**Background**

Warehouses and small producers often wrap pallets wherever they happen to stand. A fixed wrapping machine would mean carrying every load to it. They need a battery-driven, self-propelled pallet stretch wrapper. It drives round a standing load and winds stretch film round it from bottom to top, and one person walks it from load to load. About 300 will be built a year.

**Goals**

- Wrap loads up to 2,200 mm high, pallet included, with film starting no more than 100 mm above the floor. Find the top of the load unaided.
- Follow any load from an 800 x 600 mm half pallet upwards, with no track and no setting for size. Never shift a 100 kg load on a floor of friction 0.3.
- Drive at 40 m/min or more on straight runs among people, and at 80 m/min or more in a lane closed to them.
- Raise the film at 5 m/min or more.
- Let the user set the film tension from 40 to 130 N.
- Give one hour of net wrapping per charge, and recharge within 10 hours from 110 to 230 V.

**Constraints**

- Film rolls: 500 mm web, 76 mm core, up to 250 mm across and 16 kg.
- 24 V on board, with no more than 1,000 W of motor power.
- Parked with wheels straight: 1,850 mm long, 1,400 mm wide and 3,300 mm high at most. Mass 500 kg at most.
- It must go through a lorry door 2,300 mm high, split if need be, and be lifted from the side on forks of 120 x 40 mm.
- If it touches a person among people, it must stop before anything rigid reaches them, with no more than 500 N. A touch under the descending film unit must stop that too, and the unit must not fall if its lift fails.
- Dry indoor concrete, level, with tyre friction of 0.6.

---

**What the load and the people ask for**

Three cases size the machine. The film must travel almost from the floor to above 2.2 m, so a tall mast stands on a short vehicle. The vehicle has to turn tightly round a half pallet while pressing on it too gently to move it. And a stop from 40 m/min must fit inside something soft.

**Two driven wheels behind, a sprung pair in front**

The mast stands over the rear axle, 670 mm behind the steering post, with the batteries between them. At 45 degrees of steering the axle's middle runs on a radius of 670 / tan 45 = 670 mm. The wheels stand 282 mm either side, so one runs on 388 mm and the other on 952 mm. A solid axle would scrub at every corner, so I buy a 25:1 transaxle with a differential, a 500 W motor and a spring brake. Its rated 36 Nm gives 36 / 0.125 = 288 N at the tyres. Rolling 436 kg at 2% needs about 86 N, and the film pulls back with up to 155 N.

A steering motor with a scanner could follow the load. It would need a third drive and would have to recognise ragged, shiny loads. A 300 mm pneumatic wheel on an arm simply rolls on the load and turns the front wheels against a spring.

**Pressing on a light load without moving it**

The steering spring pulls 675 N at 125 mm, or 84 Nm with the wheels straight. The feeler wheel touches 418 mm ahead of the post, so it presses with 84 / 0.418 = 201 N. A 100 kg load resists with 0.3 x 981 = 294 N. At 30 degrees the spring still gives 43 Nm.

The S355 post turns in two 6206 bearings. Its 36 mm foot sees about 10 MPa of twist. A side force of 0.6 x 2.6 kN = 1.56 kN at the floor, with all 2.6 kN on the wheel that it pushes outwards, bends it harder: 290 + 190 = 480 Nm, or about 200 MPa, where the 30 mm bearing seat begins 186 mm up. S355 this thick yields at 345 MPa; fatigue at the seat's notched shoulder has yet to be worked out.

For walking the machine, a lever slackens the spring. Pulling it taut again takes about 517 N x 65 / 271 = 124 N at the middle of the grip. A sprung pin latches it past centre, and a damper slows it when the pin is pulled. If the load is lost, the feeler's socket swings into a rubber buffer on the bulkhead. A cam on the post tells the controller the steering angle, and the drive stops beyond 54 degrees.

The tiller's own spring gives 15.5 Nm against 12.2 Nm of weight, so the tiller rises when let go.

**A stop that fits inside the bumper**

The controller holds the bumper to 45 m/min, which is 0.75 m/s. The switches act after 28 mm. Relay and brake take 70 ms, or 53 mm. Braking at an estimated 2.6 m/s² takes 0.75² / 5.2 = 108 mm. That makes 189 mm.

A foam pad that crushes by 60% would have to be 315 mm thick. A 1.5 x 104 mm spring-steel hoop with a rubber guard gives 224 mm by folding, and its ends swing on two sprung arms that work the switches. In a bend the axle slows with the cosine of the steering angle.

From 90 m/min the same sum gives 28 + 105 + 433 = 566 mm. That speed therefore needs a key and a closed lane.

**Raising the film**

A 20 mm lead screw 2.4 m long whips at about 420 rpm. With a 5 mm lead it would need 1,000 rpm for 5 m/min. A 20 mm lead would need only 250 rpm, but a screw that long must be kept straight and free of film and dust. A chain is less fussy.

One 08B chain runs on 17-tooth sprockets. The carriage, estimated at 30 kg, and a 16 kg roll weigh 451 N, or 16 Nm at the 34.6 mm pitch radius. The 80:1 worm gearmotor is rated for 1,500 N at the chain, which is 52 Nm. The worm and a brake hold the load, and a rope arrester for 60 kg catches the carriage if the chain parts.

Four acetal sliders run on 40 x 8 mm rails. With all 451 N taken at the roll's axis, 233 mm behind the chain's strand and 222 mm to its left, and sliders 244 mm apart, each pair carries 432 N lengthwise and 411 N sideways. The film can add 164 N sideways at the lower pair, so the rail's 8 mm edge sees the most there, 575 / (8 x 60) = 1.2 MPa.

The mast is 3 mm folded sheet, 225 x 216 mm. Braking with the carriage up puts roughly 600 Nm on its foot. Over a 216 mm bolt span that is under 3 kN for two M10 screws.

A loose plate hangs 16 mm under the carriage. A touch switches within 5 mm and the lift stands about 8 mm later. A full roll overhangs the carriage's floor by 67 mm, so the plate has a round lobe that reaches as far as the roll's rim. A touch there tilts the plate about its far studs, 531 mm away. The nearest switch stands 240 mm from them and acts after 2.5 mm, so the rim rises 2.5 x 531 / 240 = 5.5 mm first. It can rise 16 x 531 / 464 = 18 mm before the plate meets the floor's edge.

**Film tension from a hand screw**

The film wraps a rubber-covered roller that carries a 130 mm brake wheel. The screw sets 9 to 205 N on a lining of 56 mm mean radius. At a friction of 0.35 the top setting gives 205 x 0.35 x 56 / 31 = 130 N. The roll's felt drag adds about 25 N.

**What 300 a year means for the shapes**

That volume pays for no dies. Chassis, mast and carriage are mostly S235 plate, laser-cut, folded where needed and welded. Tabs, notches and round seats locate the parts. Covers are 1.5 or 2 mm DC01, curved in one direction only so that rolls can form them. Shafts are turned C45 or free-cutting steel. Bearing blocks are aluminium bored from bar, and springs are coiled to order. Bearing seats in the head tube are bored after welding. Structure and covers are powder coated, while loose steel parts are mostly zinc plated.

Drives, wheels, bearings, switches, the damper and all controls but one interface board are bought.

**Wires that turn and climb**

Tiller and bumper wires pass down the hollow steering post. The carriage's cable runs in an energy chain of 48 mm radius, behind a divider that keeps it off the lift chain. Apart from the gearmotor's own plugs, everything for mast, pod and carriage passes one 42-pole connector. Stop button, bumper and trip switches sit in two loops of a safety relay that cuts both drives.

**Building it and taking it apart**

The chassis gets its steering spring, lever and transaxle first. The steering is built on a bench and lifted into its tube. The mast arrives with its chain and gearmotor and is bolted down. Carriage, cabinets, controls, batteries, hood, tiller and feeler follow.

Two doors open on the controls and the charger. The gearmotor draws off its shaft through the right one. For a low lorry, the mast comes off whole after the trough cover, the right cabinet, four foot screws, the lever's lug and the plugs.

**Verdict against the brief**

- **Wrapping height:** met. The film band runs from 64 to 2,484 mm, and a photocell finds the load's top.
- **Half pallet:** to be tested. I estimate 45 degrees of steering, and the sensor reads to 54.
- **Light load:** missed. At the middle of a side, 201 N from the wheel and 155 N from the film at right angles make 254 N against 294 N. But both also turn the load. At the end of an 800 mm side the push gives 201 x 0.4 = 80 Nm, and film that pulls at a half pallet's corner, 0.5 m from its middle, adds up to 155 x 0.5 = 78 Nm the same way. Friction resists with only 294 x 0.27 = 79 Nm, and with less while the load is also pulled sideways. The steering spring must be weaker, and a light load must get less film tension; how weak the spring can be and still steer, and what tension the load then bears, has to be worked out.
- **Speed:** met, 45 m/min among people and 90 in a closed lane. At 45 degrees of steering the axle slows to 32.
- **Lift speed:** met, 6.1 m/min.
- **Film tension:** 30 to 155 N by calculation. The lining's friction is to be tested.
- **Charge:** running time met, about 70 Ah at this draw / 47 A = 1.5 h. Recharging is met too, 110 / 15 = 7.3 h, about 8 with the tail. At 110 V the charger's 15 A at 28 V, or 420 W, draw 420 / (0.85 x 0.6 x 110) = 7.5 A from the mains, if I assume an efficiency of 85% and a power factor of 0.6. A 4 A fuse would blow, so the inlet has one of 10 A, on wires of 1 mm².
- **Film roll:** met. As it is set on, the full roll's edge clears the lid's screw heads by 14 mm.
- **Supply:** met, 24 V and 840 W of motors.
- **Size:** met, 1,660 x 1,227 x 2,971 mm with a full roll.
- **Mass:** met by estimate, 420 kg.
- **Lorry:** met. The chassis is about 1,000 mm high without its mast, which goes in lying down.
- **Forks:** met in size, the pockets are 150 x 46 mm. Balance on the forks is to be tested.
- **Touching a person:** to be tested at the bumper, 189 of 224 mm at an estimated 390 N or less. Missed at the feeler wheel, which runs 56 mm ahead of the bumper and works no switch. Its arm must give way backwards at under 500 N and open the stop loops; the travel needed has to be worked out. Missed on the left as well, where a full roll stands 347 - 303 = 44 mm further out than the bumper, and the cabinet 312 - 303 = 9 mm: the bumper must be wider.
- **Touch under the film unit:** to be tested, 13 of 16 mm under the carriage's floor and 13.5 of 18 mm at the rim of a full roll.
- **Falling film unit:** the arrester's rating covers the load. The catch is to be tested.

Some weak spots stay open. A slippery floor eats the bumper's reserve: at a friction of 0.5 it uses 205 of its 224 mm, and below that the speed must come down. The trip plate passes only 13 mm above the floor at the bottom of its travel. I still have to ask the buyer how uneven the floors can be. At full lock the raised tiller comes within a few degrees of the hood's corner, so its buffer has to be hard.

The model that follows has neither the weaker steering spring nor a feeler arm that gives way, nothing guards the roll's overhang, and the film tension for light loads isn't settled. All four hold up its release.

design.py (build123d, millimetres) builds the pieces and their assembly, and ends with product, the parts list, where each made piece names the folder of its shop programs. Its other words: bodies: what moves as one, the first standing still; joins: how the copies of a body hold; joints: a tree, each at 0 in the pose drawn; stops: copies that meet at the end of a range; loops: pins that close a linkage; couples: gears, screws, belts and cables; followers: pushed along until they touch; rolls: how it runs on the floor; springs: their two ends; cables: drawn only; order: each copy with the way it comes from, and how far; show: about six seconds of the product at work; along: threaded on before the wire is fixed; carries: the load of its use; yearly: how many are made in a year; spec: the ratings, loads, sizes and flows of such a product; drives: what moves each axis; tools: tool points with their payload. Part 1 of 6:

FILE: design.py
"""Self-propelled pallet stretch wrapper with a brake carriage. x runs to the rear, y to the load, and the origin lies on the floor under the drive axle."""
import math
from functools import cache

from build123d import *


# Chassis
HALF_WIDTH, NOSE_X, REAR_X = 312, -752, 126
FLANK_R, FLANK_X = 1050, -235  # the flanks curve in towards the nose from here
DECK_Z, DECK_T, SIDE_T, REAR_T = 266, 10, 6, 10
SILL_Z, RIM_Z = 15, 196
LEFT_SILL_X = -475
RIGHT_SILL_X = FLANK_X  # set back for the feeler arm
POCKET_X, POCKET_W, POCKET_H, POCKET_T = (-591, -279), 150, 46, 4
BULKHEAD_X, BEARER_Y, BEARER_T = -262, 228, 12
SADDLE_Z, SADDLE_T, SADDLE_Y = 150, 12, 204
SADDLE_BOLTS = [(x, side * SADDLE_Y) for side in (-1, 1) for x in (-35, 35)]
REAR_SCREWS = [(side * 66, 200) for side in (-1, 1)]  # they take the bracket that holds it on its shipping pallet
UNDER_DECK = DECK_Z - DECK_T
POCKET_Z = UNDER_DECK - POCKET_H

# Traction
WHEEL_D, WHEEL_W, WHEEL_Y, RIM_D, ARCH_R, SPOKES = 250, 64, 250, 170, 131, 6
AXLE_Z = WHEEL_D / 2
HUB_Y, HUB_L, AXLE_KEY_Y = 252, 54, 278
MOTOR_X, MOTOR_Z, MOTOR_D, MOTOR_L, BRAKE_L = -105, 100, 104, 165, 48
RELEASE_Y, RELEASE_L, RELEASE_SENSOR_Y = 202, 150, 179  # the brake's release lever is reached under the right flank
AXLE_CABLE_HOLE, AXLE_CABLE_D, EARTH_AT = (90, -205), 32, (-105, 265)

# Batteries: 12 V 110 Ah AGM blocks, 407 x 174 x 216
BATTERY_L, BATTERY_W, BATTERY_H, BATTERY_X, POLE_Y, POLE_H = 407, 174, 209, -456.5, 170, 7
BATTERY_AT, BATTERY_LIP = [BATTERY_X - BATTERY_W / 2, BATTERY_X + BATTERY_W / 2], 1.5
TIE_Y, BAR_T = 238, 6
# The stops are pushed against the cases and screwed down; their slots give 4 mm each way, and the cases vary by 2.
BATTERY_STOP_L, BATTERY_STOP_T, BATTERY_STOP_SLIDE, BATTERY_STOP_SCREWS = 80, 3, 4, [(-25, 23), (25, 23)]
BATTERY_STOPS = [(BATTERY_X + BATTERY_W - BATTERY_LIP, 0, -90), *((BATTERY_X - BATTERY_W + BATTERY_LIP, side * 135, 90) for side in (-1, 1)),
                 *((BATTERY_X + x, side * BATTERY_L / 2, 90 - 90 * side) for x in (-70, 70) for side in (-1, 1))]  # x, y, turn
LUG_REACH, FUSE_STUD, FUSE_H = 39, 34, 10  # a terminal fuse stands on an insulated stud beside each plus pole

# Hood and cabinets
SKIN, SEAM_X, TOP_Z = 2, -279, 690
HOOD_R, TROUGH_Y, TROUGH_Z, CABINET_R = 385, 135, 610, 165
HOOD_END = SEAM_X - 2
HOOD_CENTRE = (NOSE_X + HOOD_R, TOP_Z - HOOD_R)
HOOD_SCREW, HOOD_PEG_X, HANDLE, HOOD_LAMP = (-310, 286), -690, (-452, 527), (-531, 285)
HANDLE_CUT = (108, 26)
DOOR_Y, DOOR_X = HALF_WIDTH - SKIN, SEAM_X + 8
HINGE_AT, HINGE_Z, HINGE_PITCH = (SEAM_X + 4.5, HALF_WIDTH + 5.5), (319, 594), 22
HINGE_SCREW_X, HINGE_SCREW_Y = DOOR_X + 10, DOOR_Y - 12
LOCK, DOOR_LAMP, BUZZER_AT = (84, 456), (-197, 290), (-215, 455)
FOOT_T = 4
CABINET_FEET = [(x, y) for x in (SEAM_X + 22, REAR_X - 22) for y in (172, 285)]
TROUGH_SCREWS = [(x, TROUGH_Z - 18) for x in (-255, -130)]
LOOM_AT, LOOM_WINDOW, WIRE_WINDOW, WINDOW_R = (-209, 304), (118, 48), (56, 50), 12
FRONT_WINDOWS = [(-255, 545), (-255, 310)]
CONNECTOR_AT, CONNECTOR, CONNECTOR_CUT, CONNECTOR_BACK = (-160, 470), (43, 73, 29), (35, 60), 14  # every wire of the mast passes this heavy-duty connector, size 10B to EN 175301-801
CONNECTOR_SCREWS, CONNECTOR_PINS, CONNECTOR_GLAND = [(x, y) for x in (-16, 16) for y in (-41.5, 41.5)], [(y, 36) for y in (-16, 16)], (62, 54)
WALL_STUD, DOOR_STUD = (-190, 590), (-235, 600)  # earth straps
INLET_AT, INLET_CUT = (270, 422), (27.4, 31.4)  # fused appliance inlet C14 to IEC 60320; its plug stands 45 clear of the carriage

# Steering, in its own frame: -x is the way it heads
STEER_X, STEER_ANGLE, STEER_RIGHT, STEER_LEFT = -670, 41, 60, 30
HEAD_D, HEAD_Z, HEAD_L, POST_BORE, POST_D, POST_FLAT = 74, 186, 124, 16, 29.98, 13.5
CHEEK_Y, CHEEK_T, CHEEK_NOSE, CHEEK_Z, BASE_Z, BASE_T = 35.5, 8, -268, 40, 124, 12
FRONT_D, FRONT_W, FRONT_Y, FRONT_BEARING_Y = 160, 50, 48, (49.5, 84.5)
AXLE_D, SLEEVE_D, WHEEL_PLAY = 19.98, 32, 0.25
SKIRT_X, SKIRT_R, SKIRT_T, SKIRT_FRONT, SKIRT_Z = 66, 272, 4, 104, 12
WEB_X, WEB_T, BASE_CABLE_Z, CHEEK_CABLE = 130, 6, 110, (106, 67)
STOP_R, STOP_D, STOP_TOP, STOP_POST_D, STOP_POST_L, STEER_BUFFER_D = 58, 30, UNDER_DECK - 12, 20, 40, 28
STOP_LEAD = 2 * math.degrees(math.asin((STOP_D + STEER_BUFFER_D) / 4 / STOP_R))
# Let go with its spring taut, the steering swings right until the feeler's socket meets a parabolic buffer on the bulkhead. The right stop post stands at the end of that buffer's stroke.
FEELER_BUFFER_D, FEELER_BUFFER_L, FEELER_BUFFER_NOSE, STEER_OVERRUN = 50, 68, 14, 6
# The corner sensor reads the steering angle from a spiral cam on the post: its gap opens evenly from 1 mm at 10 degrees left to 5 mm at 54 right, where the cam falls away out of its range.
# The head tube lies 26 mm from its face, and the nut, the nearest other metal, twice its range.
DISC_R, DISC_T, DISC_LIFT, DISC_SPIRAL = 26, 20, 22, ((-10, 1), (54, 5))  # steering angle and gap at the spiral's ends
CORNER_Y, CORNER_BRACKET_Y, CORNER_TAB, CORNER_T = -35, -61, 16, 8
DISC_Z = HEAD_Z + HEAD_L + DISC_LIFT
POST_TOP = DISC_Z + DISC_T + 12
SPRING_R, SPRING_Z, SPRING_PIN, SPRING_POST_D, SPRING_OFFSET = 125, (188, 179), 12, 16, 17  # the spring falls from the steering to the crank
# The lever stands outside, on the mast's right. Taut, its crank lies past centre and a sprung pin latches it; with the pin pulled it swings forward and slackens the spring.
# A damper takes the spring's work on that way, and runs free on the way back: let go, the grip moves at under 0.6 m/s.
CRANK_AT, CRANK_R, CRANK_T, CRANK_PAST, CRANK_HUB, CRANK_PIN_Z = (-85, 122.5), 80, 8, 8, 32, 222
SPRING_ARM_Z, CRANK_Z, SPRING_POST_L = SPRING_Z[0] - SPRING_OFFSET - CRANK_T, SPRING_Z[1] + SPRING_OFFSET, CRANK_T + SPRING_OFFSET + 6
LEVER_D, LEVER_L, LEVER_BEND, LEVER_Z, LEVER_ANGLE, LEVER_SWING = 20, 320, 50, 800, 30, 145
LATCH_Z, LATCH_ANGLE, LATCH_FACE, LATCH_PIN, LATCH_STROKE = 730, 45, 32, 8, 8
LATCH_NECK = LATCH_FACE - LEVER_D / 2 - 0.5
LEVER_LUG_T, LEVER_LUG_TAIL, LEVER_LUG_SCREWS = 20, 14, [(CRANK_AT[0] + x, LATCH_Z) for x in (56, 84)]
LEVER_PIN_Z = DECK_Z + 2 + 2.5
DOG_Z, DOG_T, DOG_W, LEVER_STOP_R, LEVER_STOP_D, LEVER_BUFFER_D = UNDER_DECK - 15, 10, 20, 42, 12, 20
LEVER_STOP_ANGLE = LEVER_SWING / 2 + math.degrees(math.asin((DOG_W + LEVER_BUFFER_D) / 2 / LEVER_STOP_R))
DAMPER_AT, DAMPER_R, DAMPER_D, DAMPER_L, DAMPER_ROD, DAMPER_EYE, DAMPER_SHOULDER = (0, -150), 50, 22, 195, 160, 10, 10.2
DAMPER_Z = DOG_Z - DAMPER_SHOULDER / 2

# Tiller, about its pivot
TILLER_X, TILLER_Z, TILLER_TILT = -225, 82, 60
TILLER_W, TILLER_H, TILLER_FOOT, TILLER_KNEE, TILLER_LEAN, TILLER_REACH, TILLER_BEND = 50, 25, 60, 463, 35, 540, 75
FORK_W, FORK_T, FORK_L = 44, 8, 175
GRIP_D, GRIP_BEND = 16, 40
GRIP_PATH = [(TILLER_W / 2, 520), (152, 520), (120, 312), (TILLER_W / 2, 312)]
BUTTON_Y, HEAD_T = 12, 5
TILLER_HOOK, TILLER_ANCHOR, FORK_TAIL = (20, 16), (-55, 92), (35, 60, 20)  # the tail begins, ends and is so deep
# The tiller comes up against a buffer, and its fork stays clear of the base plate. The buffer is a hard one, so that the tiller misses the hood's corner at full lock.
TILLER_BUFFER_D, TILLER_BUFFER_L, TILLER_BUFFER_Z, STRIKE_H, FORK_GAP = 30, 20, 172, 36, 4
BUFFER_TAB_X = TILLER_X + FORK_W / 2 + FORK_T + TILLER_BUFFER_L

# Bumper: a leaf of spring steel between two swivel arms. A push of 120 N on its front moves it 28 mm, swings the arms out by 3.6 degrees and presses the switches in by 2 mm;
# it then folds on to the cheeks, 224 mm in all, at 390 N and 1,030 MPa. A push on one flank swings out the other arm, at most until its pin meets the horns of its lugs.
HOOP_X, HOOP_R, HOOP_T, HOOP_TOE, HOOP_END, HOOP_Z, HOOP_H = -208, 286, 1.5, 2, 84, 67, 104
GUARD_T, GUARD_H = 17, 114
SWIVEL_LEG, SWIVEL_BOSS, SWIVEL_T, SWIVEL_GAP, SWIVEL_LUG_T, SWIVEL_SWING = 285, 18, 20, 24.5, 6, 50
SWIVEL_PIN_D, SWIVEL_PIN_L, SWIVEL_PIN_R = 8, 35, 40
HOLDING_X, HOLDING_PITCH, HOLDING_PLATE = -52, 40, (66, 28, 6)
CAM_R, CAM_RISE, CAM_RAMP, COLLAR_L, COLLAR_Y = 50, 3.5, (1.7, 7.4), 10, 27  # the ramp begins and ends so many degrees from the roller
SWITCH_NECK, SWITCH_BODY, PLUNGER_OUT, SWITCH_TAB = 30, 32, 16, 12
SWITCH_R, SWITCH_LEAD = CAM_R + PLUNGER_OUT + SWITCH_NECK, 15  # the switch stands so many degrees forward, and its roller stays on the cam's crest up to the stop
STUD_AT, STUD_GROOVE = (116, 120), (BASE_Z - HOOP_Z - SWIVEL_T / 2) / 2

# Feeler, along its arm
FEELER_ROOT, FEELER_ANGLE, FEELER_L, FEELER_D, FEELER_W = (40, 288), 136, 636, 300, 100
SOCKET, SOCKET_SCREWS = (-220, 240), (140, 180, 220)
SOCKET_Z = BASE_Z + SKIRT_T
ARM_Z, ARM_RISE, ARM_CRANK, ARM_BEND, CLAMP = SOCKET_Z + 19, 85, 30, 90, 50
ARM_PATH = [(-60, ARM_Z), (275, ARM_Z), (275 + ARM_RISE / math.tan(math.radians(ARM_CRANK)), ARM_Z + ARM_RISE), (FEELER_L - CLAMP / 2, ARM_Z + ARM_RISE)]
FEELER_Z, FEELER_HUB, CLAMP_PITCH = 120, 76, 22

# Mast
MAST_FRONT, MAST_REAR, MAST_Y, MAST_TOP, MAST_T, MAST_CORNER = -103, 122, 108, 2790, 3, 14
MAST_FOOT_T, CAP_T, COVER_T, SLOT_Y, MAST_SEAM = 12, 5, 1.5, 55, 6
MAST_Z, CAP_Z = DECK_Z + MAST_FOOT_T, MAST_TOP - CAP_T
WEB_Y = -80  # wall between the chain and the cable duct
DUCT = MAST_Y - COVER_T + WEB_Y
# For transport the mast comes off whole, with its carriage, pod and gearmotor: once the trough cover and right cabinet are off, the plugs pulled and the lever's lug and the foot unscrewed, it lifts 15 mm and leaves rearwards.
MAST_BOLTS = [(-115, -121), (-115, 93), (101, -121), (101, 141)]
HEAD_COVER_Y, HEAD_COVER_SCREW_Y = 72, 64
COVER_SCREWS = [(83, z) for z in (315, 907, 1521, 2135, 2749)]
COVER_Z, DUCT_MOUTH, SPACER_PILOT = MAST_Z + 13, (-85, 345), 10
GUARD_X, GUARD_Y, GUARD_TOP, SET_SCREW_Y = 76, 40, 389, -13  # before the drive sprocket
ROOF_X, ROOF_Y, ROOF_Z, ROOF_SCREWS = -26, 26, GUARD_TOP + 5, [(side * 14, GUARD_TOP - 10) for side in (-1, 1)]  # the hood over it
RIB_Z, RIB_T, RIB_W = (700, 1200, 1650, 2100), 6, 32  # they hold the rails' gap while the mast is welded, and after
RAIL_X, RAIL_Y, RAIL_W, RAIL_T = MAST_REAR - MAST_T - 8, 32, 40, 8
BEACON_AT, EYE_AT, BUFFER_X, BUFFER_H = (85, 72), (10, 0), 100, 20

# Lift: chain 08B-1 to ISO 606 on 17 teeth
CHAIN_PITCH, ROLLER_D, CHAIN_GAP, CHAIN_W, CHAIN_H, TEETH, TIP_R = 12.7, 8.51, 7.75, 16.6, 11.8, 17, 36.8
PITCH_R = CHAIN_PITCH / 2 / math.sin(math.pi / TEETH)
CHAIN_X, DRIVE_Z, IDLER_Z = 30, 340, 2720
LIFT_DOWN, LIFT_UP = 520, 1400
SEAT_T, GEARBOX_W, WORM_OFFSET, GEARBOX_PCD, HOUSING_PCD, HOUSING_L, LIFT_MOTOR_L = 8, 87, 50, 85, 74, 18, 178
GEARBOX_Y = MAST_Y + 2 * SEAT_T
# The gearmotor is screwed to a flange on the bench, and the flange to the mast from the cabinet. With the carriage down on its buffer, both draw off the shaft and out through the door.
FLANGE_BOLTS, FLANGE_EDGE = [(x, z) for x in (-92, 71) for z in (-36, 36)], 11
LIFT_KEYS = ((-8, 25), (GEARBOX_Y + 43, 50))  # middle and length
SLIDER_X, SLIDER_Y, SLIDER_Z, SLIDER_H, SLIDER_BOLT = (101, 129), (10, 48), (848, 1092), 60, (20, 18)
SUPPORT_X, SUPPORT_T, SUPPORT_Y, SLIDER_PLAY = 130, 10, 60, 0.8
RAIL_TOP = SLIDER_Z[1] + SLIDER_H / 2 + LIFT_UP + BUFFER_H
STRAND_X, LUG_Z, LUG_T, ADJUSTER_L, ADJUSTER_PIN = CHAIN_X + PITCH_R, (965, 1050), 15, (28, 42), 50  # the thread inside and outside the lug's middle
LINK_GAP, LINK_T, LINK_PIN = 11.4, 1.6, 4.45
FLAG_Z, FLAG_Y, SENSOR_X = (940, 1000), -21, 88
SENSOR_Z = (FLAG_Z[0] - LIFT_DOWN, FLAG_Z[1] + LIFT_UP)
CARRIAGE_BOLTS = [(y, z) for y in (-45, 45) for z in (900, 1040)]
CARRIAGE_CABLE, BRACKET_Y, BRACKET_T = (12, 995), 25, 6
LOOP_SIZE, LOOP_R, LOOP_FRONT, LOOP_Z, LOOP_TOP, LOOP_END, LOOP_SCREWS = 15, 48, -55, 625, 1440, 962, (4, 19)  # the energy chain hangs beyond the divider
LOOP_X, LOOP_Y = (LOOP_FRONT, LOOP_FRONT + 2 * LOOP_R), BRACKET_Y + BRACKET_T + LOOP_SIZE / 2
DIVIDER_X, DIVIDER_Y, DIVIDER_Z = 40, 17, (530, LOOP_TOP + 10)
GROMMETS = [(LOOP_X[0], LOOP_TOP + 55), (-68, 2745)]
ROPE_X, ROPE_Y, ROPE_Z, TIE_T, ARRESTER_SCREWS = 88, BRACKET_Y - 2, 1025, 10, [(90, side * 44) for side in (-1, 1)]

# Film carriage, at the height at which it stands
BACK_X, BACK_T, CARRIAGE_Y, CARRIAGE_REAR = SUPPORT_X + SUPPORT_T, 6, (-80, 205), 340
FLOOR_Z, FLOOR_T, SEAT_Z, TOP_T, LID_H = 560, 8, 1122, 6, 42
ROLL_AT, ROLL_Z, ROLL_D, ROLL_H, CORE_D = (298, -222), 584, 186, 500, 76
BRAKE_AT, IDLERS_AT = (245, -5), [(285, -58), (295, 265)]
BLOCK_H, BLOCK_PCD, IDLER_D, ROLLER_GAP = (12, 25), 46, 32, 4  # the lower block is flat, so that the rubber overhangs both edges of the film
ROLLER_FLOAT = 2  # both outer rings slide in their blocks, and a wave washer lies over the upper one
HOLDER_L, HOLDER_FLOAT, DRAG_T, WAVE_L = 376, 1, 7, 3  # it floats on its spindle; a wave spring presses it on a felt ring, which holds the film back with 23 to 26 N
SEAT_SCREWS = [(y, SEAT_Z - 24) for y in (72, 126, 180)]
LID_POSTS, GUIDE_X, SEAT_CABLE = [(310, 150), (180, -56)], 76, (185, 110)
LID_Z = SEAT_Z + TOP_T
LID_SIDE_X, LID_SIDE_Z = (168, 288), LID_Z + 27
BRAKE_WHEEL_D, BRAKE_WHEEL_Z, BRAKE_WHEEL_T, BRAKE_BORE, LINING_T, BRAKE_PLATE_T, BRAKE_SPRING_L = 130, LID_Z + 4, 12, 12, 3, 5, 24  # a pallet at full tension warms it by 19 K
BRAKE_SPRING_Z = BRAKE_WHEEL_Z + BRAKE_WHEEL_T + LINING_T + BRAKE_PLATE_T
VENT, VENT_PITCH, VENTS = (6, 22), 14, 9  # in the lid's front and right
# A loose plate hangs under the whole carriage and a full roll, and lifts against three switches in series. However it tilts under the floor, one of them sees half the movement:
# a touch switches within 5 mm, and the lift stands 8 mm later, 3 mm before the plate is solid. At the roll's rim a touch switches within 5.5 mm, and the plate has 18 mm.
TRIP_GAP, TRIP_T, TRIP_LOBE_D, TRIP_SWITCHES = 16, 3, 250, [(175, -45), (325, -55), (255, 170)]
TRIP_Z, TRIP_STUDS = FLOOR_Z - FLOOR_T - TRIP_GAP - TRIP_T, [(162, -10), (162, 180), (322, 185), (330, -120)]
SPLITTER, SPLITTER_T, SPLITTER_ROW, SPLITTER_PITCH = (110, 960), 18, 22, 13
PHOTOCELL = (27, 32, 20)  # from the head of the last idler

# Control pod; its buttons take 22 mm holes to IEC 60947-5-1
POD_X, POD_W, POD_Y, POD_TOP, POD_SHOULDER, POD_APEX, POD_CHIN = 9, 208, -185, 1543, 1268, 1075, 48
SCREEN_Z, SCREEN_BODY, SCREEN_STUDS = 1439, (158, 106), [(x, z) for x in (-85, 85) for z in (-59, 59)]
POD_CONTROLS = [(POD_X - 43, 1319), (POD_X + 46, 1319), (POD_X - 36, 1253), (POD_X + 46, 1253), (POD_X, 1188)]
POD_SCREWS = [*((POD_X + x, z) for x in (-88, 88) for z in (1295, 1526)), (POD_X, 1145)]
POD_SIDE_SCREW = (POD_Y + 14, 1310)
POD_WINDOW = (POD_X, 1340)

# Controls in the left cabinet and charger in the right one
PANEL_T = 4
PANEL_Y = -(TROUGH_Y + SKIN + DUCT + PANEL_T)
PANEL_SCREWS = [(x, z) for x in (-255, 45) for z in (350, 555)]
DIN_X, DIN_Z, DIN_L = -266, 615, 280  # top-hat rail 35 x 7.5 to EN 60715
DIN_SCREWS = [(DIN_X + x, DIN_Z) for x in (20, DIN_L - 20)]
MODULES = {"fuses": (15, 70, 56), "main": (18, 82, 70), "lift": (18, 82, 70), "minus": (20, 70, 56), "plc": (90, 90, 68), "extension": (40, 90, 68), "analogue": (40, 90, 68), "safety": (22.5, 96, 110)}  # width, height, depth
MODULE_X = {name: DIN_X + 1 + sum(size[0] for size in list(MODULES.values())[:k]) + MODULES[name][0] / 2 for k, name in enumerate(MODULES)}
CONTACTOR, TRACTION_DRIVE, LIFT_DRIVE, CHARGER = (-208, 500, 70, 60, 62), (-75, 500, 160, 90, 48), (-45, 392, 130, 76, 40), (-178, 455, 170, 230, 72)  # x, z, length, height, depth
BOARD_AT, BOARD, BOARD_T, BOARD_LIFT, BOARD_SOCKET = (-182, 396), (130, 110), 1.6, 10, 10
BOARD_HOLES = [(x, y) for x in (-60, 60) for y in (-50, 50)]
BOARD_PLUGS = {"supply": (-44, 46), "coil": (-14, 46), "relay": (29, 46), "power": (-48, 28), "logic": (-7, 28), "stop": (41, 28), "carriage": (42, 10),
               "charger": (-44, -27), "brake": (-6, -27), "lift brake": (38, -27), "hood lamp": (-44, -46), "door lamp": (-21, -46), "left bumper": (6, -46), "right bumper": (37, -46)}

PITCH = {3: 0.5, 4: 0.7, 5: 0.8, 6: 1, 8: 1.25, 10: 1.5, 12: 1.75}
CLEAR = {3: 3.4, 4: 4.5, 5: 5.5, 6: 6.6, 8: 9, 10: 11, 12: 13.5}
CLINCH = {4: (5.4, 7.9, 2), 6: (8.7, 11, 4)}  # hole, body, height
BEARINGS = {"1205": (25, 33, 52, 15), "6002": (15, 20.4, 32, 9), "6004": (20, 27, 42, 12), "6005": (25, 32, 47, 12), "6204": (20, 28.6, 47, 14), "6206": (30, 40, 62, 16), "6901": (12, 15.8, 24, 6)}
BEARING_PRESS, BEARING_SLIP = 0.01, 0.03  # N7 housings and k5 journals; G7 housings
UP, DOWN, FORE, AFT, LEFT, RIGHT = (0, 0, 1), (0, 0, -1), (-1, 0, 0), (1, 0, 0), (0, -1, 0), (0, 1, 0)
SIDES = (-1, 1)
STANDING = (Align.CENTER, Align.CENTER, Align.MIN)
HANGING = (Align.CENTER, Align.CENTER, Align.MAX)


# ---------------------------------------------------------------- drawing aids

def sin(angle):
    return math.sin(math.radians(angle))


def cos(angle):
    return math.cos(math.radians(angle))


def polar(r, angle, centre=(0, 0)):
    return centre[0] + r * cos(angle), centre[1] + r * sin(angle)


def circle_of(count, d, start=0, centre=(0, 0)):
    return [polar(d / 2, start + 360 * k / count, centre) for k in range(count)]


def ahead_of_post(angle):
    """The point on the steering stop's circle, so many degrees right of straight ahead."""
    return STEER_X - STOP_R * cos(angle), STOP_R * sin(angle)


def at(point, way=UP, across=None):
    """A place whose z points that way."""
    way = Vector(way).normalized()
    across = Vector(across or (RIGHT if abs(way.X) > 0.99 else AFT))
    return Plane(point, x_dir=across - way * way.dot(across), z_dir=way).location


def plan(z):
    return Plane.XY.offset(z)


def side_view(y):
    """Sketches in x and z; they extrude towards -y."""
    return Plane.XZ.offset(-y)


def end_view(x):
    """Sketches in y and z; they extrude towards +x."""
    return Plane.YZ.offset(x)


def route(points, closed=False):
    """Lines and arcs through corners (x, y) or (x, y, radius)."""
    edges, ends, count = [], [], len(points)
    for k, point in enumerate(points):
        corner, radius = Vector(point[:2]), point[2] if len(point) > 2 else 0
        if not radius or not closed and k in (0, count - 1):
            ends.append((corner, corner, None))
            continue
        u, v = ((Vector(points[n % count][:2]) - corner).normalized() for n in (k - 1, k + 1))
        half = math.acos(u.dot(v)) / 2
        first, last = corner + u * (radius / math.tan(half)), corner + v * (radius / math.tan(half))
        ends.append((first, last, Edge.make_three_point_arc(first, corner + (u + v).normalized() * (radius / math.sin(half) - radius), last)))
    for (_, last, arc), (first, _, _) in zip(ends, ends[1:] + ends[:closed]):
        edges += [arc] * bool(arc) + ([Edge.make_line(last, first)] if (first - last).length > 1e-5 else [])
    return Wire(edges)


def outline(points):
    area = sum(a[0] * b[1] - b[0] * a[1] for a, b in zip(points, points[1:] + points[:1]))
    return Face(route(points if area > 0 else points[::-1], closed=True))


def rectangle(x0, x1, y0, y1, radius=0):
    return outline([(x0, y0, radius), (x1, y0, radius), (x1, y1, radius), (x0, y1, radius)])


def mirrored(points):
    """An outline that is symmetric about its first axis, from one half."""
    return points + [(p[0], -p[1], *p[2:]) for p in points[::-1]]


def folded(points, t):
    """The section of a bent sheet that lies left of the line; a corner's third number is its inside radius, t if left out."""
    spots = [Vector(p[:2]) for p in points]
    ways = [(b - a).normalized() for a, b in zip(spots, spots[1:])]
    near, far = [], []
    for point, spot, u, v in zip(points, spots, ways[:1] + ways, ways + ways[-1:]):
        other = spot + Vector(-u.Y - v.Y, u.X + v.X) * (t / (1 + u.dot(v)))
        turn, radius = u.cross(v).Z, point[2] if len(point) > 2 else t
        radii = (0, 0) if abs(turn) < 1e-9 else (radius + t, radius) if turn > 0 else (radius, radius + t)
        near.append((spot.X, spot.Y, radii[0]))
        far.append((other.X, other.Y, radii[1]))
    return outline(near + far[::-1])


def turned(outside, inside=(), start=0, edge=0.5):
    """The half section of a round piece from steps (diameter, length) or cones (diameter, length, end diameter), with its edges chamfered. Grooves stay sharp."""
    def chain(steps):
        z, points = start, []
        for d, length, *end in steps:
            points += [(d / 2, z), ((end or [d])[0] / 2, z + length)]
            z += length
        return [p for p, before in zip(points, [None] + points) if p != before]

    outer = chain(outside)
    corners = [Vector(p) for p in outer + (chain(inside)[::-1] if inside else [(0, outer[-1][1]), (0, start)])]
    points = []
    for before, corner, after in zip(corners[-1:] + corners, corners, corners[1:] + corners[:1]):
        u, v = corner - before, after - corner
        if corner.X > 0 and u.normalized().cross(v.normalized()).Z > 0.99 and min(u.length, v.length) > 2 * edge:
            points += [corner - u.normalized() * edge, corner + v.normalized() * edge]
        else:
            points.append(corner)
    return Plane.XZ * outline([(p.X, p.Y) for p in points])


def holes(points, d):
    with Locations(*points):
        Circle(d / 2, mode=Mode.SUBTRACT)


def block(x0, x1, y0, y1, z0, z1, mode=Mode.ADD):
    with Locations(((x0 + x1) / 2, (y0 + y1) / 2, (z0 + z1) / 2)):
        Box(abs(x1 - x0), abs(y1 - y0), abs(z1 - z0), mode=mode)


def rod(place, d, length, mode=Mode.ADD):
    with Locations(place):
        Cylinder(d / 2, length, align=STANDING, mode=mode)


def drill(place, d, depth):
    """A hole from that place, against its z."""
    with Locations(place):
        Cylinder(d / 2, depth, align=HANGING, mode=Mode.SUBTRACT)


def tap(place, d, depth):
    """A blind thread, drilled three pitches deeper."""
    drill(place, d, depth)
    drill(place, round(d - PITCH[d], 1), depth + 3 * PITCH[d])


def bearing_seat(size):
    """Diameter and depth of the bore that an outer ring is pressed into."""
    _, _, outside, width = BEARINGS[size]
    return outside - BEARING_PRESS, width


def keyway(z, length, d, width=8, depth=4):
    """A seat for a DIN 6885 A key on the +x side of a shaft."""
    with BuildSketch(end_view(d / 2 - depth)) as seat, Locations((0, z)):
        SlotOverall(length, width, rotation=90)
    return seat.sketch


def flank_y(x, inset=0):
    """Half the body's width at x."""
    return HALF_WIDTH - FLANK_R + math.sqrt((FLANK_R - inset) ** 2 - min(x - FLANK_X, 0) ** 2)


def on_flank(x, z, side=-1):
    """A place on the body's flank, with z pointing out of it and y along the upright."""
    out = Vector(min(x - FLANK_X, 0), side * (flank_y(x) - HALF_WIDTH + FLANK_R), 0)
    return at((x, side * flank_y(x), z), out.normalized())


def body_plan(inset, front, rear):
    """The plan of the body, so far inside its flanks."""
    middle = (front + FLANK_X) / 2
    curve = [(x, flank_y(x, inset)) for x in (front, middle, FLANK_X)]
    right = [Edge.make_three_point_arc(*curve), Edge.make_line(curve[2], (rear, curve[2][1]))]
    across = [Edge.make_line((x, y), (x, -y)) for x, y in (curve[0], (rear, curve[2][1]))]
    return Face(Wire(right + across + [edge.mirror(Plane.XZ) for edge in right]))


def flank(profile, side):
    """The faces that a profile in x and z cuts from one flank."""
    edges = [e for e in body_plan(0, NOSE_X - 10, REAR_X + 10).edges() if side * e.center().Y > 1]
    prism = Solid.extrude(Plane.XZ * profile.face(), (0, side * 2 * HALF_WIDTH, 0))
    faces = [f for edge in edges for f in (Face.extrude(edge, (0, 0, 2 * TOP_Z)) & prism or Compound()).faces()]
    return [f if side * f.normal_at().Y < 0 else -f for f in faces]


def hood_profile(inset):
    return outline([(NOSE_X + inset, DECK_Z), (HOOD_END, DECK_Z), (HOOD_END, TOP_Z - inset), (NOSE_X + inset, TOP_Z - inset, HOOD_R - inset)])


def cabinet_profile(front=SEAM_X, bottom=DECK_Z):
    return outline([(front, bottom), (REAR_X, bottom), (REAR_X, TOP_Z, CABINET_R), (front, TOP_Z)])


def device_holes(device, facing=-1):
    x, z, length, height, _ = device
    return [(x - facing * side * (length / 2 - 6), z + side * (height / 2 - 10)) for side in SIDES]


# ---------------------------------------------------------------- chassis

STOP_POSTS = [ahead_of_post(angle) for angle in (-STEER_LEFT - STOP_LEAD, STEER_RIGHT + STEER_OVERRUN + STOP_LEAD)]
LEVER_STOPS = [polar(LEVER_STOP_R, side * LEVER_STOP_ANGLE, CRANK_AT) for side in SIDES]
BATTERY_STOP_PLACES = [Pos(x, y, DECK_Z) * Rot(0, 0, turn) for x, y, turn in BATTERY_STOPS]
STOP_SCREWS = [place * Pos(*p, BATTERY_STOP_T) for place in BATTERY_STOP_PLACES for p in BATTERY_STOP_SCREWS]


def make_deck():
    with BuildPart() as deck:
        with BuildSketch(plan(UNDER_DECK)):
            add(body_plan(SIDE_T, NOSE_X + SIDE_T, REAR_X - REAR_T))
            holes([(STEER_X, 0)], HEAD_D + 0.4)
            with Locations((STEER_X, CORNER_BRACKET_Y - CORNER_T / 2)):  # locates the corner bracket
                Rectangle(CORNER_TAB + 0.3, CORNER_T + 0.3, mode=Mode.SUBTRACT)
            holes([CRANK_AT], 25)  # reamed for the crank's bush
            holes([AXLE_CABLE_HOLE], AXLE_CABLE_D)
            holes(LEVER_STOPS, LEVER_STOP_D + 0.3)
            holes(MAST_BOLTS, 10)
            holes([*STOP_POSTS, DAMPER_AT], STOP_POST_D + 0.3)
            holes([(screw.position.X, screw.position.Y) for screw in STOP_SCREWS], 6)
            holes([(BATTERY_X, side * TIE_Y) for side in SIDES], 8)
            holes([EARTH_AT, *((x, side * y) for x, y in CABINET_FEET for side in SIDES)], 6)
        extrude(amount=DECK_T)
    return deck.part


def chassis_side(side, sill_x):
    with BuildSketch() as profile:
        add(outline([(NOSE_X + SIDE_T, RIM_Z), (sill_x, RIM_Z), (sill_x, SILL_Z), (0, SILL_Z), (0, RIM_Z), (REAR_X, RIM_Z), (REAR_X, DECK_Z), (NOSE_X + SIDE_T, DECK_Z)]))
        holes([(0, AXLE_Z)], 2 * ARCH_R)
        for x in POCKET_X:
            add(rectangle(x, x + POCKET_W, POCKET_Z, UNDER_DECK), mode=Mode.SUBTRACT)
    with BuildPart() as plate:
        thicken(flank(profile.sketch, side), amount=SIDE_T)
    return plate.part


def make_left_side():
    return chassis_side(-1, LEFT_SILL_X)


def make_right_side():
    return chassis_side(1, RIGHT_SILL_X)


def make_nose_plate():
    half = round(flank_y(NOSE_X + SIDE_T), 1)
    with BuildPart() as plate:
        with BuildSketch(end_view(NOSE_X)):
            add(rectangle(-half, half, RIM_Z, DECK_Z))
        extrude(amount=SIDE_T)
    return plate.part


def make_rear_plate():
    wide, narrow = HALF_WIDTH - SIDE_T, BEARER_Y + BEARER_T
    with BuildPart() as plate:
        with BuildSketch(end_view(REAR_X - REAR_T)):
            add(outline([(-narrow, SILL_Z), (narrow, SILL_Z), (narrow, RIM_Z, 10), (wide, RIM_Z), (wide, DECK_Z), (-wide, DECK_Z), (-wide, RIM_Z), (-narrow, RIM_Z, 10)]))
            holes(REAR_SCREWS, 10)
        extrude(amount=REAR_T)
    return plate.part


def fork_pocket(x):
    front, rear, bend = x - POCKET_T, x + POCKET_W + POCKET_T, 2 * POCKET_T
    short, long = (math.floor(flank_y(end, SIDE_T)) for end in (front, rear - bend))
    with BuildPart() as pocket:
        with BuildSketch(side_view(HALF_WIDTH)):
            add(folded([(front, UNDER_DECK), (front, POCKET_Z - POCKET_T), (rear, POCKET_Z - POCKET_T), (rear, UNDER_DECK)], POCKET_T))
        extrude(amount=2 * HALF_WIDTH)
        with BuildSketch():  # the ends follow the flanks
            add(outline(mirrored([(front, short), (front + bend, short), (rear - bend, long), (rear, long)])))
        extrude(amount=DECK_Z, mode=Mode.INTERSECT)
    return pocket.part


def make_front_pocket():
    return fork_pocket(POCKET_X[0])


def make_rear_pocket():
    return fork_pocket(POCKET_X[1])


def feeler_buffer_at():
    """The place on the bulkhead, in y and z, from which the buffer's nose touches the socket at full right lock."""
    (width, height, *_), lock = SOCKET_SECTION, Pos(STEER_X, 0, 0) * Rot(0, 0, -STEER_RIGHT)
    beside = spot(lock * Pos(*FEELER_ROOT, 0) * Rot(0, 0, FEELER_ANGLE), y=-width / 2 - FEELER_BUFFER_NOSE)
    nose_x = BULKHEAD_X - FEELER_BUFFER_L + FEELER_BUFFER_NOSE
    return round(beside.Y + (nose_x - beside.X) * math.tan(math.radians(FEELER_ANGLE - STEER_RIGHT)), 1), SOCKET_Z + height / 2


def make_bulkhead():
    half, top, (near, far), sill = round(flank_y(BULKHEAD_X, SIDE_T) - 0.1, 1), POCKET_Z - POCKET_T, (60, 204), SPRING_Z[1] - 25
    with BuildPart() as plate:
        with BuildSketch(end_view(BULKHEAD_X)):  # the steering spring swings in its notch
            add(outline([(-half, SILL_Z), (half, SILL_Z), (half, top), (far, top), (far, sill, 10), (near, sill, 10), (near, top), (-half, top)]))
            with Locations((RELEASE_Y - 8, MOTOR_Z)):
                SlotOverall(46, 20, mode=Mode.SUBTRACT)
            holes([feeler_buffer_at()], 10)
        extrude(amount=REAR_T)
    return plate.part


def make_axle_bearer():
    front, rear, step, slot = BULKHEAD_X + REAR_T, REAR_X - REAR_T, POCKET_X[1] + POCKET_W + POCKET_T, 26
    with BuildPart() as plate:
        with BuildSketch(side_view(BEARER_T / 2)):
            add(outline([(front, SILL_Z), (-slot, SILL_Z), (-slot, AXLE_Z + slot, slot), (slot, AXLE_Z + slot, slot), (slot, SILL_Z), (rear, SILL_Z), (rear, UNDER_DECK),
                         (step, UNDER_DECK), (step, POCKET_Z - POCKET_T), (front, POCKET_Z - POCKET_T)]))
        extrude(amount=BEARER_T)
    return plate.part


def make_axle_saddle():
    half = BEARER_Y - SADDLE_Y
    with BuildPart() as saddle:
        with BuildSketch():
            add(rectangle(-50, REAR_X - REAR_T, -half, half))
            holes([(x, 0) for x, y in SADDLE_BOLTS if y > 0], 10)
        extrude(amount=SADDLE_T)
    return saddle.part


def make_head_tube(boring_stock=0):
    _, _, outside, width = BEARINGS["6206"]
    seat, mouth, lead = outside + BEARING_SLIP - 2 * boring_stock, outside + 2, 1 + boring_stock
    with BuildPart() as tube:
        revolve(turned([(HEAD_D, HEAD_L)], [(mouth, lead, seat), (seat, width - lead), (outside - 6, HEAD_L - 2 * width), (seat, width - lead), (seat, lead, mouth)], edge=1), Axis.Z)
    return tube.part


def make_corner_bracket():
    with BuildPart() as bracket:
        with BuildSketch(side_view(CORNER_BRACKET_Y)):
            add(outline([(-13, DECK_Z), (13, DECK_Z), (13, DISC_Z + DISC_T + 10, 8), (-13, DISC_Z + DISC_T + 10, 8)]))
            add(rectangle(-CORNER_TAB / 2, CORNER_TAB / 2, UNDER_DECK + 2, DECK_Z))
            holes([(0, DISC_Z + DISC_T / 2)], 12.5)
        extrude(amount=CORNER_T)
    return bracket.part


def make_hood_lug():  # its weld is dressed flush where the hood passes
    with BuildPart() as lug:
        with BuildSketch():
            add(outline([(-15, DECK_Z - HOOD_SCREW[1]), (15, DECK_Z - HOOD_SCREW[1]), (15, 14, 8), (-15, 14, 8)]))
            holes([(0, 0)], 6)
        extrude(amount=-SIDE_T)
    return lug.part


def make_battery_stop():
    with BuildPart() as angle:
        with BuildSketch(end_view(0)):
            add(folded([(0, 25), (0, 0), (35, 0)], BATTERY_STOP_T))
        extrude(amount=BATTERY_STOP_L / 2, both=True)
        with BuildSketch(), Locations(*BATTERY_STOP_SCREWS):
            SlotCenterToCenter(2 * BATTERY_STOP_SLIDE, CLEAR[6], rotation=90)
        extrude(amount=BATTERY_STOP_T, mode=Mode.SUBTRACT)
    return angle.part


def make_battery_bar():
    with BuildPart() as bar:
        with BuildSketch():
            RectangleRounded(50, 2 * TIE_Y + 32, 8)
            holes([(0, side * TIE_Y) for side in SIDES], CLEAR[8])
        extrude(amount=BAR_T)
    return bar.part


def make_hub_cap():
    with BuildPart() as cap:
        revolve(turned([(40, 4)], [(CLEAR[8], 4)]), Axis.Z)
    return cap.part


# ---------------------------------------------------------------- steering

def make_steering_post():
    width, top = BEARINGS["6206"][3], POST_TOP - BASE_Z
    with BuildPart() as post:  # only the lower bearing is pressed on; M30 x 1.5 for a KM6 nut; the wires of tiller and bumper run through it
        revolve(turned([(36, BASE_T), (40, HEAD_Z - BASE_Z - BASE_T), (30 + BEARING_PRESS, width), (30 + BEARING_PRESS, 2, POST_D), (POST_D, POST_TOP - HEAD_Z - width - 19), (27.6, 4), (POST_D, 13)],
                       [(POST_BORE, top)], edge=1), Axis.Z)
        block(-15, 15, POST_FLAT, 15, DISC_Z - BASE_Z - 1, top, Mode.SUBTRACT)  # flat for the corner disc
    return post.part


def make_head_spacer():  # lets the nut clamp the inner rings without loading the balls
    length = HEAD_L - 2 * BEARINGS["6206"][3]
    with BuildPart() as spacer:
        revolve(turned([(38, length)], [(31, length)]), Axis.Z)
    return spacer.part


def make_disc_spacer():  # lifts the cam and its sensor clear of the head tube
    with BuildPart() as spacer:
        revolve(turned([(38, DISC_LIFT)], [(31, DISC_LIFT)]), Axis.Z)
    return spacer.part


def make_corner_disc():
    (left, near), (right, far) = DISC_SPIRAL
    begin, end, dwell = left - 90, right - 90, 40
    with BuildPart() as disc:
        with BuildSketch():
            with BuildLine():
                lobe = CenterArc((0, 0), -CORNER_Y - near, begin - dwell, dwell)
                spiral = ThreePointArc(lobe @ 1, polar(-CORNER_Y - (near + far) / 2, (begin + end) / 2), polar(-CORNER_Y - far, end))
                Polyline(spiral @ 1, (0, 0), lobe @ 0)
            make_face()
            Circle(DISC_R)
        extrude(amount=DISC_T)
        with BuildSketch():
            Circle(15.15)
            add(rectangle(-16, 16, POST_FLAT + 0.15, 16), mode=Mode.SUBTRACT)
        extrude(amount=DISC_T, mode=Mode.SUBTRACT)
    return disc.part


def make_base_plate():
    with BuildPart() as plate:
        with BuildSketch(plan(BASE_Z)):
            add(rectangle(TILLER_X + FORK_W / 2 + FORK_GAP, SKIRT_FRONT, -CHEEK_Y - 4, CHEEK_Y + 4))
            holes([(0, 0)], 36.4)
            holes([(-STOP_R, 0)], STOP_D + 0.4)
            holes([(-125, 0)], 20)  # way to the tiller spring
        extrude(amount=BASE_T)
    return plate.part


def make_buffer_tab():
    foot, top, half = BASE_Z + BASE_T, TILLER_BUFFER_Z + STRIKE_H / 2, STRIKE_H / 2
    with BuildPart() as tab:
        with BuildSketch(end_view(BUFFER_TAB_X)):
            add(outline([(-CHEEK_Y, foot), (CHEEK_Y, foot), (half, top, 12), (-half, top, 12)]))
            holes([(0, TILLER_BUFFER_Z)], 8)
        extrude(amount=BASE_T)
    return tab.part


def make_base_cheek():
    nose = (BASE_Z - CHEEK_Z) / 2
    with BuildPart() as cheek:
        with BuildSketch(side_view(CHEEK_T / 2)):
            add(outline([(CHEEK_NOSE, CHEEK_Z, nose), (WEB_X, CHEEK_Z), (WEB_X, BASE_Z), (CHEEK_NOSE, BASE_Z, nose)]))
            holes([(0, FRONT_D / 2)], SLEEVE_D + 0.3)
            holes([CHEEK_CABLE], 14)
            holes([(TILLER_X, TILLER_Z)], CLEAR[8])
        extrude(amount=CHEEK_T)
    return cheek.part


def plain_bar(d, length):
    with BuildPart() as bar:
        Cylinder(d / 2, length, align=STANDING)
    return bar.part


def make_cross_bar():
    return plain_bar(12, 2 * CHEEK_Y)


def make_stop_pin():
    return plain_bar(STOP_D, STOP_TOP - BASE_Z)


def make_stop_post():
    return plain_bar(STOP_POST_D, STOP_POST_L)


def make_lever_stop():
    return plain_bar(LEVER_STOP_D, DECK_Z - DOG_Z)


def make_damper_post():
    with BuildPart() as post:
        revolve(turned([(STOP_POST_D, DECK_Z - DOG_Z)]), Axis.Z)
        tap(Pos(0, 0, DECK_Z - DOG_Z), 6, 13)
    return post.part


def make_skirt():
    half = math.degrees(math.acos((SKIRT_FRONT - SKIRT_X) / SKIRT_R))
    with BuildPart() as skirt:
        with BuildSketch(Plane.XZ.rotated((0, 0, -half))):
            add(rectangle(SKIRT_R - SKIRT_T, SKIRT_R, SKIRT_Z, BASE_Z))
        revolve(axis=Axis.Z, revolution_arc=2 * half)
    return skirt.part


def make_skirt_top():
    with BuildPart() as plate:
        with BuildSketch(plan(BASE_Z)):
            with Locations((SKIRT_X, 0)):
                Circle(SKIRT_R)
            add(rectangle(-SKIRT_R, SKIRT_FRONT, -SKIRT_R, SKIRT_R), mode=Mode.SUBTRACT)
            holes([(STUD_AT[0], side * STUD_AT[1]) for side in SIDES], 6)
        extrude(amount=SKIRT_T)
    return plate.part


# The swivel arms, with x along the hoop's legs and y outwards; the left one lies upside down.
SWIVEL_FRAMES = [Pos(HOOP_X, 0, HOOP_Z) * Rot(turn, 0, 0) * Rot(0, 0, -HOOP_TOE) * Pos(SWIVEL_LEG, HOOP_R - HOOP_T - SWIVEL_BOSS) for turn in (180, 0)]
PIVOT_X, PIVOT_Y, _ = SWIVEL_FRAMES[1].position


def make_skirt_web():
    half = round(math.sqrt((SKIRT_R - SKIRT_T) ** 2 - (WEB_X + WEB_T - SKIRT_X) ** 2) - 0.1, 1)
    with BuildPart() as web:
        with BuildSketch(end_view(WEB_X)):
            add(rectangle(-half, half, SKIRT_Z, BASE_Z))
            holes([(side * (PIVOT_Y - COLLAR_Y), HOOP_Z) for side in SIDES], 8)
        extrude(amount=WEB_T)
    return web.part


def make_spring_post():
    with BuildPart() as post:
        revolve(turned([(SPRING_POST_D, SPRING_POST_L)]), Axis.Z)
        with BuildSketch(plan(CRANK_T + SPRING_OFFSET)):  # the groove for the spring's eye
            Circle(SPRING_POST_D)
            Circle(SPRING_PIN / 2, mode=Mode.SUBTRACT)
        extrude(amount=3, both=True, mode=Mode.SUBTRACT)
        tap(Pos(0, 0, SPRING_POST_L), 6, 13)
    return post.part

def make_front_axle():
    half = FRONT_BEARING_Y[1] + BEARINGS["6004"][3] + WHEEL_PLAY
    with BuildPart() as axle:  # grooves for DIN 471 circlips 20 x 1.2
        revolve(turned([(AXLE_D, 3.2), (19, 1.3), (AXLE_D, 2 * half), (19, 1.3), (AXLE_D, 3.2)], start=-half - 4.5), Axis.Z)
    return axle.part


def make_axle_sleeve(bore=20):  # its turned length sets the wheels' play, whatever the welds do
    half = FRONT_BEARING_Y[0]
    with BuildPart() as sleeve:
        revolve(turned([(26, 2), (SLEEVE_D, 2 * half - 4), (26, 2)], [(bore, 2 * half)], start=-half), Axis.Z)
        drill(at((SLEEVE_D / 2, 0, 0), AFT), 6, SLEEVE_D / 2)
    return sleeve.part


def post_arm(bore, boss, length):
    """An arm from a shaft to a spring post."""
    with BuildPart() as arm:
        with BuildSketch():
            Circle(boss / 2)
            add(outline(mirrored([(0, boss / 2 - 2), (length + 17, 16, 14)])))
            holes([(0, 0)], bore + 0.3)
            holes([(length, 0)], SPRING_POST_D + 0.3)
        extrude(amount=CRANK_T)
    return arm.part


def make_spring_arm():
    return post_arm(40, 64, SPRING_R)


def make_spring_crank():
    return post_arm(CRANK_HUB, 56, CRANK_R)


def make_crank_hub():
    length = UNDER_DECK - 3.5 - CRANK_Z
    with BuildPart() as hub:
        revolve(turned([(CRANK_HUB, length)], [(LEVER_D + 0.1, length)]), Axis.Z)
        drill(at((CRANK_HUB / 2, 0, CRANK_PIN_Z - CRANK_Z), AFT), 8, CRANK_HUB)
    return hub.part


def make_crank_dog():
    with BuildPart() as dog:
        with BuildSketch():
            Circle(CRANK_HUB / 2 + 8)
            add(outline(mirrored([(0, DOG_W / 2), (DAMPER_R + 11, DOG_W / 2, 8)])))
            holes([(0, 0)], CRANK_HUB + 0.3)
            holes([(DAMPER_R, 0)], 6)
        extrude(amount=DOG_T)
    return dog.part


LEVER_PATH = [(0, CRANK_Z + 2), (0, LEVER_Z), (LEVER_L, LEVER_Z)]
LATCH_WAY, LATCH_HOLE = Vector(polar(1, LATCH_ANGLE - LEVER_ANGLE)), LATCH_PIN + 0.5


def make_spring_lever():
    with BuildPart() as lever:
        with BuildSketch(plan(LEVER_PATH[0][1])):
            Circle(LEVER_D / 2)
        sweep(path=Plane.XZ * route([(*p, LEVER_BEND) for p in LEVER_PATH]))
        for z, d in ((CRANK_PIN_Z, 8), (LEVER_PIN_Z, 5)):
            drill(at((LEVER_D / 2, 0, z), AFT), d, LEVER_D)
        drill(at(LATCH_WAY * (LEVER_D / 2) + (0, 0, LATCH_Z), LATCH_WAY), LATCH_HOLE, LATCH_STROKE)
    return lever.part


LATCH = at((*polar(LATCH_FACE, LATCH_ANGLE, CRANK_AT), LATCH_Z), polar(1, LATCH_ANGLE))


def make_lever_lug():  # the lever's upper bearing, which carries its latch
    (x, y), end, tail = CRANK_AT, LEVER_LUG_SCREWS[1][0] + 10, MAST_Y + LEVER_LUG_TAIL
    rear, front = (polar(12, LATCH_ANGLE + 90 * side, polar(LATCH_FACE, LATCH_ANGLE, CRANK_AT)) for side in SIDES)
    with BuildPart() as lug:
        with BuildSketch(plan(LATCH_Z - LEVER_LUG_T / 2)):
            add(outline([(x - 17, MAST_Y, 4), (end, MAST_Y), (end, tail, 3), (rear[0], tail, 6), rear, front, (x - 17, y + 12, 14)]))
            holes([CRANK_AT], LEVER_D + 0.5)
        extrude(amount=LEVER_LUG_T)
        drill(LATCH, 12, LATCH_FACE)  # M12 x 1.5
        for screw_x, z in LEVER_LUG_SCREWS:
            drill(at((screw_x, tail, z), RIGHT), CLEAR[6], LEVER_LUG_TAIL)
    return lug.part


def coil(outer, wire, length):
    with BuildPart() as spring:
        with BuildSketch():
            Circle(outer / 2)
            Circle(outer / 2 - wire, mode=Mode.SUBTRACT)
        extrude(amount=length)
    return spring.part


def hooked_coil(outer, wire, length):
    loop = (outer - wire) / 2
    neck = 1.7 * loop
    with BuildPart() as spring:
        with BuildSketch(plan(neck)):
            Circle(outer / 2)
            Circle(outer / 2 - wire, mode=Mode.SUBTRACT)
        extrude(amount=length - 2 * neck)
        with Locations(Plane.XZ), Locations((0, loop), (0, length - loop)):
            Torus(loop, 0.49 * wire)
        Box(2 * outer, 2 * outer, length, align=STANDING, mode=Mode.INTERSECT)
    return spring.part


def round_pins(a, b, pin_a, pin_b, wire):
    """The ends of a spring whose hooks lie round two pins."""
    way = (Vector(b) - Vector(a)).normalized()
    return Vector(a) - way * ((pin_a + wire) / 2 + 0.1), Vector(b) + way * ((pin_b + wire) / 2 + 0.1)


STEER = Pos(STEER_X, 0, 0) * Rot(0, 0, -STEER_ANGLE)
TILLER = STEER * Pos(TILLER_X, 0, TILLER_Z)
TILLER_TOP = Pos(0, 0, TILLER_KNEE) * Rot(0, TILLER_LEAN, 0)
FEELER = STEER * Pos(*FEELER_ROOT, 0) * Rot(0, 0, FEELER_ANGLE)


def spot(frame, x=0, y=0, z=0):
    return (frame * Pos(x, y, z)).position


CRANK = Pos(*CRANK_AT, 0) * Rot(0, 0, -CRANK_PAST)
SWIVELS = [STEER * frame for frame in SWIVEL_FRAMES]
# The studs of the bumper springs: one stands on each arm, and one hangs from the skirt's top.
ARM_STUDS = [Pos(spot(swivel, HOLDING_X, 6) + Vector(0, 0, SWIVEL_T / 2)) for swivel in SWIVELS]
SKIRT_STUDS = [STEER * at((STUD_AT[0], side * STUD_AT[1], BASE_Z), DOWN) for side in SIDES]
SPRING_WIRE = {"steering": 4.8, "tiller": 4, "bumper": 2}
STEERING_SPRING_ENDS = round_pins(spot(STEER, 0, SPRING_R, SPRING_Z[0]), spot(CRANK, CRANK_R, 0, SPRING_Z[1]), SPRING_PIN, SPRING_PIN, SPRING_WIRE["steering"])
TILLER_SPRING_ENDS = round_pins(spot(TILLER, TILLER_HOOK[0], 0, TILLER_HOOK[1]), spot(STEER, TILLER_ANCHOR[0], 0, TILLER_ANCHOR[1]), 10, 12, SPRING_WIRE["tiller"])
BUMPER_SPRING_ENDS = [round_pins(spot(a, z=STUD_GROOVE), spot(b, z=STUD_GROOVE), 5, 5, SPRING_WIRE["bumper"]) for a, b in zip(ARM_STUDS, SKIRT_STUDS)]
# outside diameter, wire, fitted length, free length, active coils, ends
SPRINGS = {
    # 4.4 N/mm: 84 N m with the wheels straight and 43 N m at 30 degrees. Released, it leaves 10 N m with the wheels straight, and none beyond 9 degrees; its closed eyes stay in their grooves.
    "steering": (28, SPRING_WIRE["steering"], (STEERING_SPRING_ENDS[1] - STEERING_SPRING_ENDS[0]).length, 528, 99, "hooks"),
    "tiller": (26, SPRING_WIRE["tiller"], (TILLER_SPRING_ENDS[1] - TILLER_SPRING_ENDS[0]).length, 128, 24, "hooks"),  # 15.5 N m against the lowered tiller's 12.2: it comes up from any angle
    "bumper": (14, SPRING_WIRE["bumper"], (BUMPER_SPRING_ENDS[0][1] - BUMPER_SPRING_ENDS[0][0]).length, 118, 45, "hooks"),  # 4.7 N m on each arm, so that no corner trips it
    "brake": (17, 2.5, BRAKE_SPRING_L, 26, 3.5, "closed"),  # 9 to 205 N; with the drag ring it holds the film back with 30 to 155 N
}


def make_steering_spring():
    return hooked_coil(*SPRINGS["steering"][:3])


def make_tiller_spring():
    return hooked_coil(*SPRINGS["tiller"][:3])


def make_bumper_spring():
    return hooked_coil(*SPRINGS["bumper"][:3])


def make_brake_spring():
    return coil(*SPRINGS["brake"][:3])
